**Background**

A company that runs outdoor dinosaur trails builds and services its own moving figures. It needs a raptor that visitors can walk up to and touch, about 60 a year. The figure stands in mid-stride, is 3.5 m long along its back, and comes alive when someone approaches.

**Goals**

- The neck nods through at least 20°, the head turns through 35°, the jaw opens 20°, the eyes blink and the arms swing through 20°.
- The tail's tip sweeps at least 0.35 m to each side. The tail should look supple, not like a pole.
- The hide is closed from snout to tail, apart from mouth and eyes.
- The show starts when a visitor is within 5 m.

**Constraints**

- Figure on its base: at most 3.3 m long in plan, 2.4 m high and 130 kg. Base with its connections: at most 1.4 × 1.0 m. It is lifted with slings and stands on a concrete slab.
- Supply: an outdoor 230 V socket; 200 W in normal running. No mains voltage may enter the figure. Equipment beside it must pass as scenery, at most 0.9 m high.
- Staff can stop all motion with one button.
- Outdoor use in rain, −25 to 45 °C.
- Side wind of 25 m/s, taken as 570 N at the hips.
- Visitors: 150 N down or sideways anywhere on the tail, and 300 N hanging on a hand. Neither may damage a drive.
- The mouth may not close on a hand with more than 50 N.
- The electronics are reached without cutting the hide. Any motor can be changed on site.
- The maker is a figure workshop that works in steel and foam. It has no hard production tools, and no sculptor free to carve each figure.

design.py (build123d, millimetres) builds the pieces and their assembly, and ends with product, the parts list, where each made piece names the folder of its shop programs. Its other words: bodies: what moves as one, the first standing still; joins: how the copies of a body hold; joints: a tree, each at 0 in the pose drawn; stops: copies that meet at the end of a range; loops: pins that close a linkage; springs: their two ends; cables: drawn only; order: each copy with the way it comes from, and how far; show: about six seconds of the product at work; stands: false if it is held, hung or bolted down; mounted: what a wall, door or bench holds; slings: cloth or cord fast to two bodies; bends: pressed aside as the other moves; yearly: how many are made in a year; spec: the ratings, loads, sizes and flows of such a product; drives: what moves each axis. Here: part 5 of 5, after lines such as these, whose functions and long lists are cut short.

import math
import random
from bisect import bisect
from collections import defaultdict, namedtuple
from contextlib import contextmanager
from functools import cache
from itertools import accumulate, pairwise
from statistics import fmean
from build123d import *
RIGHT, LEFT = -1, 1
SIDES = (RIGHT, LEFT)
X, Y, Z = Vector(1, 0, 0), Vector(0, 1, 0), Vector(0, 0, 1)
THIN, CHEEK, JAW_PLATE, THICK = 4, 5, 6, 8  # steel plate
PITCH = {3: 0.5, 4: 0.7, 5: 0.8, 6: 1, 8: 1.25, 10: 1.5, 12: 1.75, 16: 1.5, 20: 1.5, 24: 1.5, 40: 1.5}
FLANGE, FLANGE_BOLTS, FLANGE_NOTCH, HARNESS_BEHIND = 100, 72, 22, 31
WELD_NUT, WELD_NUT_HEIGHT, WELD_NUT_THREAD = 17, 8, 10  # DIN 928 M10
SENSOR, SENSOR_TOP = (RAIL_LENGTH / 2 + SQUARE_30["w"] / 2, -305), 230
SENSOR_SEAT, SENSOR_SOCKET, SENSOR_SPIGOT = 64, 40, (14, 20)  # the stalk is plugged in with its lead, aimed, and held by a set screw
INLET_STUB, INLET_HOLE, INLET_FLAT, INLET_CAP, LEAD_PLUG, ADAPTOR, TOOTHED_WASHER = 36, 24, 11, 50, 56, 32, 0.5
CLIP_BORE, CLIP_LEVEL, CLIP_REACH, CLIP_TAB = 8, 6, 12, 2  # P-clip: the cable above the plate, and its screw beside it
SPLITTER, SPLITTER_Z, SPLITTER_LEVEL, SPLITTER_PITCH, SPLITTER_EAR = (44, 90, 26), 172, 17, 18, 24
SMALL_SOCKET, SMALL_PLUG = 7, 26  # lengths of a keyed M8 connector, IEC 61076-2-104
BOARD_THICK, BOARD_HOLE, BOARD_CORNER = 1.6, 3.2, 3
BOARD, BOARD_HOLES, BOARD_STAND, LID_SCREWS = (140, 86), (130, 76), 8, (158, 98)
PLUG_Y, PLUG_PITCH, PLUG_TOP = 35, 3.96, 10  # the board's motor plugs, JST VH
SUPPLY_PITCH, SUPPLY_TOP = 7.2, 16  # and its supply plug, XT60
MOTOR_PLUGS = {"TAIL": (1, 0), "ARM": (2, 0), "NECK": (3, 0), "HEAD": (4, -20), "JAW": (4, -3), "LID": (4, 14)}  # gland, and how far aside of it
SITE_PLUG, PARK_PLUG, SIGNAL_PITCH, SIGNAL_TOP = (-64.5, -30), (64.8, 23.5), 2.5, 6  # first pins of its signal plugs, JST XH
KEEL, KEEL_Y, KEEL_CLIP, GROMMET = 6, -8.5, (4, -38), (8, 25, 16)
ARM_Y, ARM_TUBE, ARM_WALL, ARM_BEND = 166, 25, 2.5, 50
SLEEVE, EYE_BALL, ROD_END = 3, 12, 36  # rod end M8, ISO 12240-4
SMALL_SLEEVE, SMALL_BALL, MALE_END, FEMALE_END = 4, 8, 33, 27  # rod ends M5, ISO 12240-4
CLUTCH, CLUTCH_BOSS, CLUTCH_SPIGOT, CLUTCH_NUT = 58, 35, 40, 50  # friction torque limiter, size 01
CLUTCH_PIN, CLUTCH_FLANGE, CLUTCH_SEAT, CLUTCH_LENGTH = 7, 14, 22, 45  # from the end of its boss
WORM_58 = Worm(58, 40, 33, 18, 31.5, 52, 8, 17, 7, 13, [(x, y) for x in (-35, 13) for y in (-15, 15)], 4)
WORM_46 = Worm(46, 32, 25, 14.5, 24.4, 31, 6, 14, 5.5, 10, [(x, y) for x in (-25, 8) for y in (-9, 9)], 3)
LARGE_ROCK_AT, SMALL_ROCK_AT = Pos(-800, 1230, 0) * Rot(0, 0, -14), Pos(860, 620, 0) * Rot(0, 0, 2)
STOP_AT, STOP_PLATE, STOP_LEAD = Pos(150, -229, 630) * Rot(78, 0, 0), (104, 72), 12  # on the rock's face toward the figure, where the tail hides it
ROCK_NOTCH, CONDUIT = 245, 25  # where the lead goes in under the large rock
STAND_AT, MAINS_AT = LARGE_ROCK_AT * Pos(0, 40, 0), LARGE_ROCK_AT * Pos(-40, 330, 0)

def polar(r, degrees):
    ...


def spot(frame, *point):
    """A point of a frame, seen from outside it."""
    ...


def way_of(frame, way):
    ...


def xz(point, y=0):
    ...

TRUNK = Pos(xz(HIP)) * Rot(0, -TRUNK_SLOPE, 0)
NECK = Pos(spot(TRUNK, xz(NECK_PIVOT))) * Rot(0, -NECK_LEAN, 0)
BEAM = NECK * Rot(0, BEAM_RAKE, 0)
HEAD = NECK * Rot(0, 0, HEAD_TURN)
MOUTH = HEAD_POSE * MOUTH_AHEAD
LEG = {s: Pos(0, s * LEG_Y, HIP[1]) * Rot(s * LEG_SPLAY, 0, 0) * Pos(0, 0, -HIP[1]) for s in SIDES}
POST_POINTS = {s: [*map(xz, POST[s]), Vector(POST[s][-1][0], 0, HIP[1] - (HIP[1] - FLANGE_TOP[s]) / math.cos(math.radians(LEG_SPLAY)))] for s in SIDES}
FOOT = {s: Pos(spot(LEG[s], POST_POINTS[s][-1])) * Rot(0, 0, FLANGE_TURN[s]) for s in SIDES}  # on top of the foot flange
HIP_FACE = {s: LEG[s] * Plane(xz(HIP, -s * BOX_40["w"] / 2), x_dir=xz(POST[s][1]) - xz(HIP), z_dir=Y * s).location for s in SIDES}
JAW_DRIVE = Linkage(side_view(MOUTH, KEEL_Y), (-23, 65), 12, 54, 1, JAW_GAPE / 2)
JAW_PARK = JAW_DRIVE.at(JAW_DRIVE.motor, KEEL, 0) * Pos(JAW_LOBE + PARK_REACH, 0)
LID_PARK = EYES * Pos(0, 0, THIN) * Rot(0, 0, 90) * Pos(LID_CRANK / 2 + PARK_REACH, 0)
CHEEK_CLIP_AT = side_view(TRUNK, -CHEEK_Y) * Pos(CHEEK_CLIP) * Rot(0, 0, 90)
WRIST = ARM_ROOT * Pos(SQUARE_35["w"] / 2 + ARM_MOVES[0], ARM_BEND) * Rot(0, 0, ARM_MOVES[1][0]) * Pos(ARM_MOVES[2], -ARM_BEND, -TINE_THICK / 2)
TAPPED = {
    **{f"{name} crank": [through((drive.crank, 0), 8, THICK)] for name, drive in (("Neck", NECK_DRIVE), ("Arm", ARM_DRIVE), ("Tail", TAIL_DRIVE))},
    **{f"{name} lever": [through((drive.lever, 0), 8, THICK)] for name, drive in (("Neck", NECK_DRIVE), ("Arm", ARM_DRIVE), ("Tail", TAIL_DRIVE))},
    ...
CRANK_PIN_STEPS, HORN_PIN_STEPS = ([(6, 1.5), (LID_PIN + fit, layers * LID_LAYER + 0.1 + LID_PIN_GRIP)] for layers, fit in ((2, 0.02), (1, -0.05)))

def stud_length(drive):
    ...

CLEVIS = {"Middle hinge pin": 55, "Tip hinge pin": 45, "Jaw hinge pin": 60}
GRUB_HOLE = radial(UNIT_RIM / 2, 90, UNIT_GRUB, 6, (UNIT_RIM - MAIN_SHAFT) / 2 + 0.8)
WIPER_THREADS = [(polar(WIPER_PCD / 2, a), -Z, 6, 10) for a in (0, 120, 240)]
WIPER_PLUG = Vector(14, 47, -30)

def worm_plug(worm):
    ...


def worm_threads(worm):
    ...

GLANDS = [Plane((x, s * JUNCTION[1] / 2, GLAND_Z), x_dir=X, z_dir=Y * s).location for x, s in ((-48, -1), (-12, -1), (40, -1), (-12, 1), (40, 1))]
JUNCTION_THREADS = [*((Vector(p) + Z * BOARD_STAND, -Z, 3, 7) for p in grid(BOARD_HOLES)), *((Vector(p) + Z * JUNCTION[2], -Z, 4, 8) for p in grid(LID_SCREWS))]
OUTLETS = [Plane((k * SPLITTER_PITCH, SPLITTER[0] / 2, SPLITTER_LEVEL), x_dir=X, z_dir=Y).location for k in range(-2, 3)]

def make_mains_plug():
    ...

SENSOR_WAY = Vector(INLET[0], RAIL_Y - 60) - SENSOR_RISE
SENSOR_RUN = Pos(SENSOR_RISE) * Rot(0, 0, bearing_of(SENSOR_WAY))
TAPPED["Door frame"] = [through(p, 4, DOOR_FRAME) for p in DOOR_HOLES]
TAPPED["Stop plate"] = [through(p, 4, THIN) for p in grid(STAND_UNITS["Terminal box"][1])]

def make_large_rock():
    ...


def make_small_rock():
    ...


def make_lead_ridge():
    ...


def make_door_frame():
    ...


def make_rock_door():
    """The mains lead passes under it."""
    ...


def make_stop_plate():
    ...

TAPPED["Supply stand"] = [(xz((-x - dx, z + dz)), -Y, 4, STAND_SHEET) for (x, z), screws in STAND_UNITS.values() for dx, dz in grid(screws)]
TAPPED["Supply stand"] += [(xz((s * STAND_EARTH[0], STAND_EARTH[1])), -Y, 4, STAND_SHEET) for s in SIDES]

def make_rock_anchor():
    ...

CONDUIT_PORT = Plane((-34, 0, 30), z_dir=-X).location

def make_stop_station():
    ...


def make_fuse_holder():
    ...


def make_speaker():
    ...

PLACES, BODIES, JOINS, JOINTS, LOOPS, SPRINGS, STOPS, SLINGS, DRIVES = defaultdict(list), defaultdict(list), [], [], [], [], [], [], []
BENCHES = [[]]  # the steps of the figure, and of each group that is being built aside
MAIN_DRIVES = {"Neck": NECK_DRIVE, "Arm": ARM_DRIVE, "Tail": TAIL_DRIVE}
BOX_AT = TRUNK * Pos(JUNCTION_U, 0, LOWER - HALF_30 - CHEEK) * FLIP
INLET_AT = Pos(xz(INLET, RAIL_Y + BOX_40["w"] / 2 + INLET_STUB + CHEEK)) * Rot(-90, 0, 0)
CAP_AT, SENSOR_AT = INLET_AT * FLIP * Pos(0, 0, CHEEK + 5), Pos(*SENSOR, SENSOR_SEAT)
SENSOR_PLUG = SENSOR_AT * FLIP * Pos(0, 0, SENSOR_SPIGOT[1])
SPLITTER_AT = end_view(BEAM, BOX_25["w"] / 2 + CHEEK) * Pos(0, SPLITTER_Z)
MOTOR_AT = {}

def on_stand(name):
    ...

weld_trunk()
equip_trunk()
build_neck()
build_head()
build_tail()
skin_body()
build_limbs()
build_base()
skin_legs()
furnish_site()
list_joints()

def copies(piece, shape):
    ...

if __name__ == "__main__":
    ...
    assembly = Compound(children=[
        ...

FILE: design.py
        *copies("Fuse holder", make_fuse_holder()),  # Fuse holder
        *copies("Speaker", make_speaker()),  # Speaker
        *copies("Mains plug", make_mains_plug()),  # Mains plug
        *copies("Large rock", make_large_rock()),  # Large rock
        *copies("Rock anchor", make_rock_anchor()),  # Rock anchor
        *copies("Door frame", make_door_frame()),  # Door frame
        *copies("Stop plate", make_stop_plate()),  # Stop plate
        *copies("Stop station", make_stop_station()),  # Stop station
        *copies("Rock door", make_rock_door()),  # Rock door
        *copies("Small rock", make_small_rock()),  # Small rock
        *copies("Lead ridge", make_lead_ridge()),  # Lead ridge
    ])


# ---------------------------------------------------------------- product
def thread(mouth, way, d, depth, male=False, pitch=None):
    return {"male": male, "d": d, "pitch": pitch or PITCH[d], "from": mouth, "to": mouth + way * depth}


def bought(name, material, finish, grams, threads=(), studs=(), pitch=None, **words):
    return {"bought": name, "material": material, "finish": finish, "grams": grams,
            "threads": [thread(*t, False, pitch) for t in threads] + [thread(*t, True, pitch) for t in studs], **words}


def gearmotor(name, words, grams, shaft_grams, threads):
    return {f"{name} gearmotor": bought(words, "zinc alloy", "dark grey paint", grams, threads), f"{name} gearmotor shaft": bought(words, "steel", "steel", shaft_grams)}


FLANGE_BEARING = "two-bolt flange ball bearing, bore 20, rubber seals, greased for life, grub screw (UCFL204 pattern)"
HEAD_BEARING = "stainless ball bearing 6002-2RS, 15 x 32 x 9, rubber seals, greased for life"
MALE_ROD_END, FEMALE_ROD_END = "lined ball rod end ISO 12240-4, M5 male", "lined ball rod end ISO 12240-4, M5 female"


BOUGHT = {
    **gearmotor("Neck", "wiper-type worm gear motor 24 V 15 rpm, 9 N m, 100:1, 2 A, keyed 12 mm shaft, IP65, suppressed", 1640, 60, WIPER_THREADS),
    **gearmotor("Tail", "wiper-type worm gear motor 24 V 15 rpm, 9 N m, 100:1, 2 A, keyed 12 mm shaft, IP65, suppressed", 1640, 60, WIPER_THREADS),
    **gearmotor("Arm", "wiper-type worm gear motor 24 V 20 rpm, 4 N m, 80:1, 1.3 A, keyed 12 mm shaft, IP65, suppressed", 1540, 60, WIPER_THREADS),
    **gearmotor("Head", "worm gear motor 24 V 15 rpm, 3.5 N m, 58 x 40, shaft 8 mm, IP65, suppressed", 390, 19, worm_threads(WORM_58)),
    **gearmotor("Jaw", "worm gear motor 24 V 30 rpm, 1.8 N m, 58 x 40, shaft 8 mm, IP65, suppressed", 390, 19, worm_threads(WORM_58)),
    **gearmotor("Eyelid", "worm gear motor 24 V 60 rpm, 0.28 N m, 46 x 32, shaft 6 mm, IP65, suppressed", 147, 9, worm_threads(WORM_46)),
    "Bearing unit 20": bought(FLANGE_BEARING, "cast iron", "green paint", 388),
    "Bearing ring 20": bought(FLANGE_BEARING, "bearing steel 100Cr6", "bright steel", 72, [GRUB_HOLE]),
    "Clutch hub": bought("friction torque limiter 58 x 45, 10 to 70 N m, rust-proof: hub with lining, bore 20", "steel", "zinc steel", 335,
                         studs=[(Z * CLUTCH_LENGTH, -Z, CLUTCH_SPIGOT, 18)]),
    "Clutch nut": bought("friction torque limiter 58 x 45, rust-proof: locking nut with disc springs, pressure ring and lining", "steel", "zinc steel", 115,
                         [(Vector(), Z, CLUTCH_SPIGOT, CLUTCH_LENGTH - CLUTCH_SEAT - THICK)]),
    **{name: {"bought": size} for name, size in {
        "Flange screw, thread lock": "ISO4762 M10x25", "Link screw, thread lock": "ISO4762 M8x25", "Screw M6, thread lock": "ISO4762 M6x12", "Screw M4": "ISO4762 M4x8", "Screw M3": "ISO4762 M3x8",
        "Switch screw": "ISO4762 M3x16", "Set screw M6, thread lock": "ISO4026 M6x8", "Set screw M6, nylon patch": "ISO4026 M6x8",
        "Set screw M4, thread lock": "ISO4026 M4x8", "Set screw M3, thread lock": "ISO4026 M3x6",
        "Tail motor screw, thread lock": "ISO4762 M6x16", "Head motor screw, thread lock": "ISO4762 M4x8",
        "Jaw motor screw, thread lock": "ISO7380 M4x10", "Eyelid motor screw, thread lock": "ISO4762 M3x8",
        "Bearing bolt": "ISO4017 M10x35", "Bearing locknut": "ISO7040 M10", "Jam nut": "ISO4035 M8", "Pin washer": "ISO7089 M10",
        "Eye axle": "ISO2338 4x36", "Park magnet": "MAGNET 3x2", "Head link screw, thread lock": "ISO4762 M5x20", "Small jam nut": "ISO4035 M5", "Retaining washer": "DIN6799 12",
        **{f"{name} link rod": f"ROD M8x{stud_length(drive)}" for name, drive in MAIN_DRIVES.items()}}.items()},
    **{name: bought(f"clevis pin ISO2341 B 10 x {length}, 3.2 mm cross hole, zinc-plated steel", "steel", "zinc steel", 8 + 0.6 * length) for name, length in CLEVIS.items()},
    "Split pin": bought("split pin 3.2 x 20, legs spread after fitting, zinc-plated steel", "mild steel", "zinc steel", 1.3, set=True),
    "Rod end": bought("lined ball rod end ISO 12240-4, M8 female", "zinc steel", "zinc steel", 32.7, [(X * ROD_END, -X, 8, 16)]),
    "Rod end ball": bought("lined ball rod end ISO 12240-4, M8 female", "bearing steel", "chrome", 10.3),
    "Weld nut": bought("square weld nut DIN 928 M10, plain steel", "mild steel S235", "dark grey paint", 13, [(Vector(), Z, WELD_NUT_THREAD, WELD_NUT_HEIGHT)]),
    "Link sleeve": bought("spacer sleeve 8.2 x 11 x 3, steel", "steel", "zinc steel", 1.3),
    "Male rod end": bought(MALE_ROD_END, "zinc steel", "zinc steel", 9.2, studs=[(X * MALE_END, -X, 5, 20)]),
    "Male rod end ball": bought(MALE_ROD_END, "bearing steel", "chrome", 3.8),
    "Female rod end": bought(FEMALE_ROD_END, "zinc steel", "zinc steel", 12.2, [(X * FEMALE_END, -X, 5, 11)]),
    "Female rod end ball": bought(FEMALE_ROD_END, "bearing steel", "chrome", 3.8),
    "Small link sleeve": bought("spacer sleeve 5.2 x 7.5 x 4, stainless", "stainless steel 304", "stainless steel", 0.7),
    "Head bearing outer ring": bought(HEAD_BEARING, "stainless steel 440C", "stainless steel", 21),
    "Head bearing inner ring": bought(HEAD_BEARING, "stainless steel 440C", "stainless steel", 9),
    "Shaft washer": bought("spacer ring 15.2 x 20 x 4, stainless", "stainless steel 304", "stainless steel", 4.2),
    "Spring pin 6": bought("spring pin ISO8752 6 x 35", "spring steel", "blackened steel", 5),
    "Crank key": bought("parallel key DIN6885 A 4 x 4 x 16, steel C45", "steel C45", "steel", 1.9),
    "Stop buffer": bought("rubber sleeve 12 x 18 x 16, EPDM", "rubber EPDM", "black rubber", 2.7),
    "Flanged bush": bought("flanged composite bush 10 x 12 x 7, flange 18", "mild steel strip with sintered bronze and PTFE lining", "bronze", 2.9),
    "Shoulder screw": bought("shoulder screw 5 x 6, M4, stainless A2, thread lock", "stainless steel 304", "stainless steel", 3.4, studs=[(Z * -2, -Z, 4, 6)]),
    "Park switch": bought("sealed Hall park switch 5 V, open collector, IP67", "PA6", "black plastic", 6),
    "Junction box": bought("flanged junction box 170 x 110 x 55, IP65, vented, base with brass inserts", "PC", "light grey plastic", 190, JUNCTION_THREADS),
    "Junction box lid": bought("lid with gasket for junction box 170 x 110", "PC", "light grey plastic", 66),
    "Harness splitter": bought("potted distribution box with a 10-core lead and five keyed M8 outlets, 24 V 4 A each, IP67", "TPU", "black plastic", 120,
                               studs=[(outlet.position, Y, 8, SMALL_SOCKET) for outlet in OUTLETS], pitch=1),
    "Small plug": bought("keyed M8 cable plug with coupling nut, 3 poles, 4 A, IP67", "TPU", "black plastic", 4, [(Z * 1, Z, 8, SMALL_SOCKET - 1)], pitch=1),
    "Cable gland": bought("nylon dome gland M16 for cable of 4.5 to 10 mm, IP68", "PA6", "black plastic", 7, studs=[(Vector(), -Z, 16, 9)]),
    "Grommet": bought("push-in rubber grommet with one flange, 16 mm hole, bore 11, 6 mm plate", "rubber EPDM", "black rubber", 2),
    "Cable clip": bought("nylon P-clip for 8 mm cable, M4", "PA6", "black plastic", 1),
    "Gland nut": bought("gland locknut M16 x 1.5, nylon", "PA6", "black plastic", 1.4, [(Vector(), Z, 16, 5)]),
    "Base socket": bought("keyed circular connector, 24 mm panel socket with flat, 2 poles of 25 A and 4 of 5 A, 60 V, IP68", "PA6", "black plastic", 22, studs=[(Vector(), -Z, 24, 20), (Z * 3, Z, 24, 11)]),
    "Socket cap": bought("sealed back shell for the 24 mm panel socket, gland for cables of 10 and 4 mm, IP68", "PA6", "black plastic", 20, [(Vector(), Z, 24, 12)]),
    "Socket nut": bought("panel nut M24 x 1.5", "PA6", "black plastic", 2, [(Vector(), Z, 24, 5)]),
    "Lead plug": bought("keyed circular cable plug with coupling nut, 2 poles of 25 A and 4 of 5 A, 60 V, M20 back, IP68", "PA6", "black plastic", 40, [(Z * 3, Z, 24, 12), (Z * LEAD_PLUG, -Z, 20, 12)]),
    "Conduit adaptor": bought("sealed fitting for 25 mm corrugated conduit, M20, IP68", "PA6", "black plastic", 18, studs=[(Vector(), -Z, 20, 10)]),
    "Earth tag": bought("insulated crimp eye for M4, 2.5 mm2", "copper, tinned", "tin", 0.83),
    "Toothed washer": bought("serrated lock washer DIN 6798 A 4.3, stainless", "stainless steel 304", "stainless steel", 0.14),
    "Infrared sensor": bought("passive infrared sensor on a stalk, 14 mm spigot with M8 socket, 5 V, 90 degrees, 7 m, IP65", "ASA", "black plastic", 130,
                              studs=[(Z * -SENSOR_SPIGOT[1], -Z, 8, SMALL_SOCKET)], pitch=1),
    "Power supply": bought("potted power supply with earthed case, 100 to 240 V in, 24 V 20 A 480 W out, IP67, fused", "aluminium", "aluminium", 2800),
    "Stop station": bought("flanged emergency stop station, latching 40 mm head, 1 NC with positive opening, rear gland, IP65", "PC", "yellow plastic", 150),
    "Terminal box": bought("flanged terminal box 68 x 68, eight 32 A terminals, M20 port and three glands, IP66", "PC", "light grey plastic", 130, [(CONDUIT_PORT.position, X, 20, 12)]),
    "Fuse holder": bought("flanged fuse holder with cap and 15 A blade fuse, 32 V, IP67", "PA6", "black plastic", 30),
    "Speaker": bought("active weatherproof speaker with sound player, 24 V 20 W, trigger input", "ASA", "black plastic", 1100),
    "Mains plug": bought("mains plug CEE 7/7 with 30 mA residual-current breaker and switch, 230 V 16 A, IP44", "PC", "black plastic", 160),
    "Hatch zip": bought("waterproof coil zip on 16 mm tapes, 650 long", "polyester", "black plastic", 18),
}

# Material and finish by the end of a piece's name; all else is welded steel, painted. The foam is polyurethane.
MADE_OF = [
    (("skin", "toes", "Belly hatch"), "foam", "#59645f paint"),
    (("eyelid",), "resin", "#59645f paint"),
    (("claw",), "resin", "#26262a paint"),
    (("teeth",), "resin", "#e8dfc4 paint"),
    (("sleeve",), "silicone", "#59645f plastic"),
    (("Shoulder web",), "rubber CR", "black rubber"),
    (("Eye",), "resin", "#c8b468 paint"),
    (("Gum", "Tongue"), "foam", "#a8504e paint"),
    (("Base cover", "Anchor plug", "Lead ridge"), "foam", "#8a7670 paint"),
    (("rock",), "foam", "#c29f68 paint"),
    (("Rock door",), "aluminium 5052-H32", "#c29f68 paint"),
    (("Rating plate",), "aluminium 5052-H32", "aluminium"),
    (("Motion board",), "FR4", "green"),
    (("spring",), "stainless steel 304", "stainless steel"),
    (("Jaw link", "Eyelid link"), "phosphor bronze", "bronze"),
    (("Eyelid crank", "crank pin", "horn pin"), "stainless steel 303", "stainless steel"),
    (("Neck shaft", "Tail shaft", "Arm shaft", "Bearing spacer"), "steel C45", "zinc steel"),
    (("Head shaft",), "steel C45", "dark grey paint"),
    (("crank", "Crank hub"), "mild steel S235", "zinc steel"),
    (("",), "mild steel S235", "dark grey paint"),
]


def made(piece):
    material, finish = next((material, finish) for ends, material, finish in MADE_OF if piece.endswith(ends))
    return {"folder": piece.lower().replace(" ", "_"), "material": material, "finish": finish, "threads": [thread(*t) for t in TAPPED.get(piece, [])]}


# ---------------------------------------------------------------- cables
# Between their glands, clips and plugs they are tied to the frame every 150 mm; the ties are left out
def via(body, frame, *points):
    """Points of a cable in a frame, each with the way that the cable runs there."""
    return [[body, spot(frame, p), way_of(frame, Vector(way)).normalized()] for p, way in zip(points[::2], points[1::2])]


def cable(d, *runs, finish="black rubber"):
    return {"d": d, "finish": finish, "through": [point for run in runs for point in run]}


def from_board(k):
    """From where the sheath ends in the junction box, out through a gland."""
    return via("frame", BOX_AT * GLANDS[k], SHEATH_END, Z, Z * 22, Z)


def core(d, k, pin, top, colour):
    """From the end of the sheath at a gland to a plug of the motion board."""
    return cable(d, via("frame", BOX_AT * GLANDS[k], SHEATH_END, -Z), via("frame", BOX_AT, pin + Z * (BOARD_STAND + BOARD_THICK + top), -Z), finish=f"{colour} plastic")

def power_cores(k, aside, pitch=PLUG_PITCH, top=PLUG_TOP):
    x, y, _ = GLANDS[k].position
    side = math.copysign(1, y)
    return [core(2.2, k, Vector(x + aside + s * side * pitch / 2, side * PLUG_Y), top, colour) for s, colour in zip(SIDES, ("red", "black"))]


def down_the_leg():
    """Behind the left post, past the knee and the ankle."""
    points = POST_POINTS[LEFT]
    return [point for (a, b), (start, end) in zip(pairwise(points), ((38, 30), (30, 12), (12, 8))) for way in [(b - a).normalized()]
            for p in (a + way * start, b - way * end) for point in via("frame", LEG[LEFT], p + Y.cross(way) * HARNESS_BEHIND, way)]


def up_the_neck(k):
    """One of four leads side by side, from the splitter through a slack bow to the skull."""
    aside = 4.5 * k
    return [*via("neck", SPLITTER_AT * OUTLETS[4 - k], *OUT_OF_PLUG),
            *via("neck", NECK, (34 + aside, 54, 280), (-1, 0, 1.5)),
            *via("head", HEAD, (14 + aside, 36, 412), (1, -1, 2))]


def past_the_jaw(k):
    """One of three leads that the clip holds against the keel, clear of the jaw's fork."""
    lay = polar(1.9, 120 * k)
    return via("head", MOUTH * Pos(lay + Y * (KEEL_Y + CLIP_LEVEL)), xz(KEEL_CLIP), Z, (19, 0, -4), (0.3, 0, 1))


def into_worm(name, worm, body, way):
    """The lead enters the end cap of a small gearmotor from the side."""
    return via(body, MOTOR_AT[name], worm_plug(worm) + X * 2.5 - way * 6, way)


WORLD, HEEL, SHEATH_END = Location(), FOOT[LEFT].position - X * HARNESS_BEHIND, Z * -9
OUT_OF_PLUG = (Z * SMALL_SOCKET, Z, Z * SMALL_PLUG, Z)  # from the contacts of an M8 socket through its plug
CABLES = [
    cable(10, from_board(0), via("frame", TRUNK, (230, 114, -48), (-0.4, 0, 1), (120, 96, 28), -X, (16, 84, 31), -X),
          via("frame", HIP_FACE[LEFT], (0, HARNESS_BEHIND + 5, -16), Z), down_the_leg(),
          via("frame", Pos(HEEL), (-3, -38, -37), -Y, (36, -76, -32), X, (90, -76, -28), X), via("frame", CAP_AT, (-3, 0, INLET_CAP + 50), -Z, (-3, 0, INLET_CAP), -Z)),
    cable(7, from_board(1), via("frame", TRUNK, (272, 102, -63), (-0.2, 0, 1), (225, 86, -30), -X, (60, 84, -42), -X, (-70, 84, -52), (-1, 0, -0.1)), via("frame", MOTOR_AT["Tail"], WIPER_PLUG, -X)),
    cable(7, from_board(2), via("frame", TRUNK, (322, 102, -62), (-0.4, 0, 1), (270, 124, 6), (-0.5, 0, 1), (260, 124, 70), Z, (270, 114, 122), (0, -0.5, 1)), via("frame", MOTOR_AT["Arm"], WIPER_PLUG + X * 20, -X, WIPER_PLUG, -X)),
    cable(7, from_board(3), via("frame", TRUNK, (278, -104, -68), (0.3, -0.5, 1), (310, -128, 42), Z, (304, -110, 100), (0, 0.4, 1)), via("frame", MOTOR_AT["Neck"], WIPER_PLUG, -X)),
    cable(8, from_board(4), via("frame", TRUNK, (347, -106, -66), (1, 0, 1), (430, -96, 60), (0.6, 0, 1), (490, -82, 108), (1, 0.2, 0.2)), via("frame", CHEEK_CLIP_AT, Z * CLIP_LEVEL, -Y),
          via("frame", TRUNK, (600, -92, 126), (1, -0.1, 0.4)),
          via("neck", BEAM, (10, -76, 72), (0.2, 0.6, 1)), via("neck", SPLITTER_AT, (0, -SPLITTER[0] / 2, SPLITTER_LEVEL), Y)),
    cable(4, via("neck", SPLITTER_AT * OUTLETS[0], *OUT_OF_PLUG), via("neck", NECK, (30, -36, 244), -X, (-42, -10, 262), (-0.4, 0, 1)), into_worm("Head", WORM_58, "neck", -Y)),
    cable(4, up_the_neck(0), via("head", MOUTH, (-18, 21, -50), (0, -1, 1)), into_worm("Jaw", WORM_58, "head", Y)),
    cable(3, up_the_neck(1), past_the_jaw(1), via("head", MOUTH, (20, 8, 17), (-0.5, 0, 1)), via("head", JAW_DRIVE.frame, GROMMET[:2], Z, (*GROMMET[:2], KEEL / 2), Z), via("head", JAW_PARK, (2, -11, 10), (-0.3, 1, 0))),
    cable(3, up_the_neck(2), past_the_jaw(2), via("head", MOUTH, (49, 6, 40), Z, (56, 30, 85), (0.5, 0.2, 1)), via("head", LID_PARK, (4, -33, -5), Z, (0, -11, 9), Y)),
    cable(3, up_the_neck(3), past_the_jaw(3), into_worm("Eyelid", WORM_46, "head", Z)),
    cable(4, via("frame", SENSOR_PLUG, *OUT_OF_PLUG), via("frame", Pos(SENSOR), (0, 16, 4), Y, (0, 54, 30), (0, 0.3, 1)), via("frame", SENSOR_RUN, (16, 0, 51), X, (SENSOR_WAY.length - 60, 0, 53), X),
          via("frame", CAP_AT, (6, 0, INLET_CAP + 25), -Z, (6, 0, INLET_CAP), -Z)),
    cable(6, via("frame", PLACES["Earth tag"][0], (21, 0, 2.5), X), via("frame", WORLD, (-402, 400, 5), Y, (-458, 536, 4), (-0.6, 0.8, 0), (-630, 738, 4), (-0.4, 1, 0)),
          via("frame", LARGE_ROCK_AT, (ROCK_NOTCH - 19, -315, 4), Y), via("frame", STAND_AT, (185, -20, 8), Y, (140, 24, 36), -X), via("frame", PLACES["Earth tag"][2], (21, 0, 2.5), -X)),
    cable(CONDUIT, via("frame", INLET_AT, Z * (LEAD_PLUG + ADAPTOR), Z), via("frame", WORLD, (-458, 536, 46), (-0.6, 0.8, -0.14), (-616, 743, 26), (-0.6, 0.8, 0)),
          via("frame", LARGE_ROCK_AT, (ROCK_NOTCH, -315, 22), Y), via("frame", STAND_AT, (240, -60, 120), (0, 0.6, 1), (240, 20, 265), (0, 0.3, 1)),
          via("frame", on_stand("Terminal box") * CONDUIT_PORT, Z * ADAPTOR, -Z)),
    cable(6, via("frame", on_stand("Terminal box"), (0, 34, 28), Y), via("frame", LARGE_ROCK_AT * STOP_AT, Z * -70, Z, Z * THIN, Z)),
    cable(8, via("frame", on_stand("Terminal box"), (0, -34, 28), -Y), via("frame", on_stand("Fuse holder"), (0, 25, 22), -Y)),
    cable(8, via("frame", on_stand("Fuse holder"), (0, -25, 22), -Y), via("frame", on_stand("Power supply"), (-90, 62.5, 24), -Y)),
    cable(3, via("frame", PLACES["Earth tag"][1], (21, 0, 2.5), X), via("frame", on_stand("Power supply"), (105, -62.5, 10), Y), finish="green plastic"),
    cable(6, via("frame", on_stand("Terminal box"), (34, 0, 28), X), via("frame", on_stand("Speaker"), (-60, 25, 32), X)),
    cable(8, via("frame", on_stand("Power supply"), (100, -20, 44), Z), via("frame", LARGE_ROCK_AT, (-110, 215, 6), Y, (-110, 265, 6), Y), via("frame", MAINS_AT, (0, 0, 14), X)),
    *(lead for plug in ((0, 0, SUPPLY_PITCH, SUPPLY_TOP), *MOTOR_PLUGS.values()) for lead in power_cores(*plug)),
    core(3, 0, Vector(SITE_PLUG) + Y * (2.5 * SIGNAL_PITCH), SIGNAL_TOP, "grey"),
    core(3, 4, Vector(PARK_PLUG) + Y * (1.5 * SIGNAL_PITCH), SIGNAL_TOP, "grey"),
]
product = {
    "name": "Outdoor animatronic raptor, 3.5 m",
    "yearly": 60,
    "pieces": {piece: BOUGHT.get(piece) or made(piece) for piece in PLACES},
    "bodies": BODIES,
    "joins": JOINS,  # spring pins and wrapped bushes come oversize, and are drawn at the size of their holes
    "joints": JOINTS,
    "loops": LOOPS,
    "stops": STOPS,
    "springs": SPRINGS,
    "slings": SLINGS,
    "drives": DRIVES,  # a clutch passes at most 14.5 N m to the tail's worm gear and 6.3 N m to the arms', which give 18 and 8
    "bends": [[f"Head {side} skin-1", f"Jaw {side} skin-1"] for side in ("right", "left")],  # the opening jaw squeezes the sponge of the throat
    # Rails. Mains 230 V reaches only the supply under the large rock, through a 30 mA residual-current plug.
    #   24 V, 20 A from the supply, fused at 15 A on the stand, on 2.5 mm2 through the base socket (25 A) and the left leg to the board's XT60 (30 A).
    #   The motors take 6.9 A at their rated load and 13.7 A at their peak; the speaker takes 1 A from the terminal box.
    #   Motor rail 24 V: through relay K1 (30 A). The stop button on the large rock takes the current off its coil, and also holds the controller
    #   in reset, which shuts every MOSFET: either stops all drives. K1 closes with no load on it, and the controller won't start if it finds it welded.
    #   5 V, 30 mA from the board's regulator, for its controller, the infrared sensor and the park switches.
    # Each motor has a self-resetting fuse, a low-side MOSFET, a shunt and a flyback diode on the motion board, and turns one way only:
    #   neck 2 A, tail 2 A, arms 1.3 A, each on its own pair of 1.5 mm2;
    #   head 0.8 A, jaw 0.6 A, eyelids 0.15 A and both park switches on the neck multicore, which branches at the splitter on the neck beam.
    # The infrared sensor, the stop loop and the speaker's trigger reach the board through the leg's harness, which the sensor's lead joins in the socket's sealed cap.
    # The mains earth goes to the supply's case and the stand, and by a lead of its own to the inlet plate.
    # The controller's program ramps the motors up, switches off one that takes 1.5 times its rated current for a second, and parks the jaw and the lids.
    # It is loaded through its header and is no part of this design.
    # There are no brakes, encoders or fans: the worms hold the pose, and the cranks bound the travel.
    "cables": CABLES,
    "order": BENCHES[0],
    "show": [
        {"move": {"head": -28, "neck": -8, "tail": 14, "tail middle": 5, "tail tip": 6, "arm": -10}, "seconds": 1.5},
        {"move": {"eyelid": 58}, "seconds": 0.4},
        {"move": {"eyelid": 0}, "seconds": 0.4},
        {"move": {"jaw": -24, "neck": 11, "arm": 11, "tail": -14, "tail middle": -5, "tail tip": -6}, "seconds": 1.8},
        {"move": {"head": 6, "neck": -11, "arm": -11, "tail": 12, "tail middle": 5, "tail tip": 6}, "seconds": 1.8},
        {"move": {"jaw": 0, "head": 0, "neck": 0, "arm": 0, "tail": 0, "tail middle": 0, "tail tip": 0}, "seconds": 1}],
    "stands": False,
    # Against the wind, the base, the stand and both rocks are anchored to the slab with the site's bolts. The ridge over the lead is bonded to it.
    "mounted": [copy for copy in BODIES["frame"] if copy.startswith(("Anchor tab", "Supply stand", "Rock anchor", "Lead ridge"))],
    "spec": {"grams": 118000, "volts": 230, "watts": 200, "use": "outdoor", "celsius": [-25, 45], "ambient": 45,
             "loads": [{"on": "Hip tube-1", "newtons": 570, "way": [0, 1, 0]},  # a side wind of 25 m/s
                       {"on": "Tail tip tube-1", "newtons": 150, "way": [0, 0, -1]},  # a hand on the tail
                       {"on": "Tail tip tube-1", "newtons": 150, "way": [0, 1, 0]},  # and pushing it aside
                       {"on": "Arm tube-1", "newtons": 300, "way": [0, 0, -1], "at": WRIST.position - Y * ARM_Y}]},  # a child that hangs on a hand
}
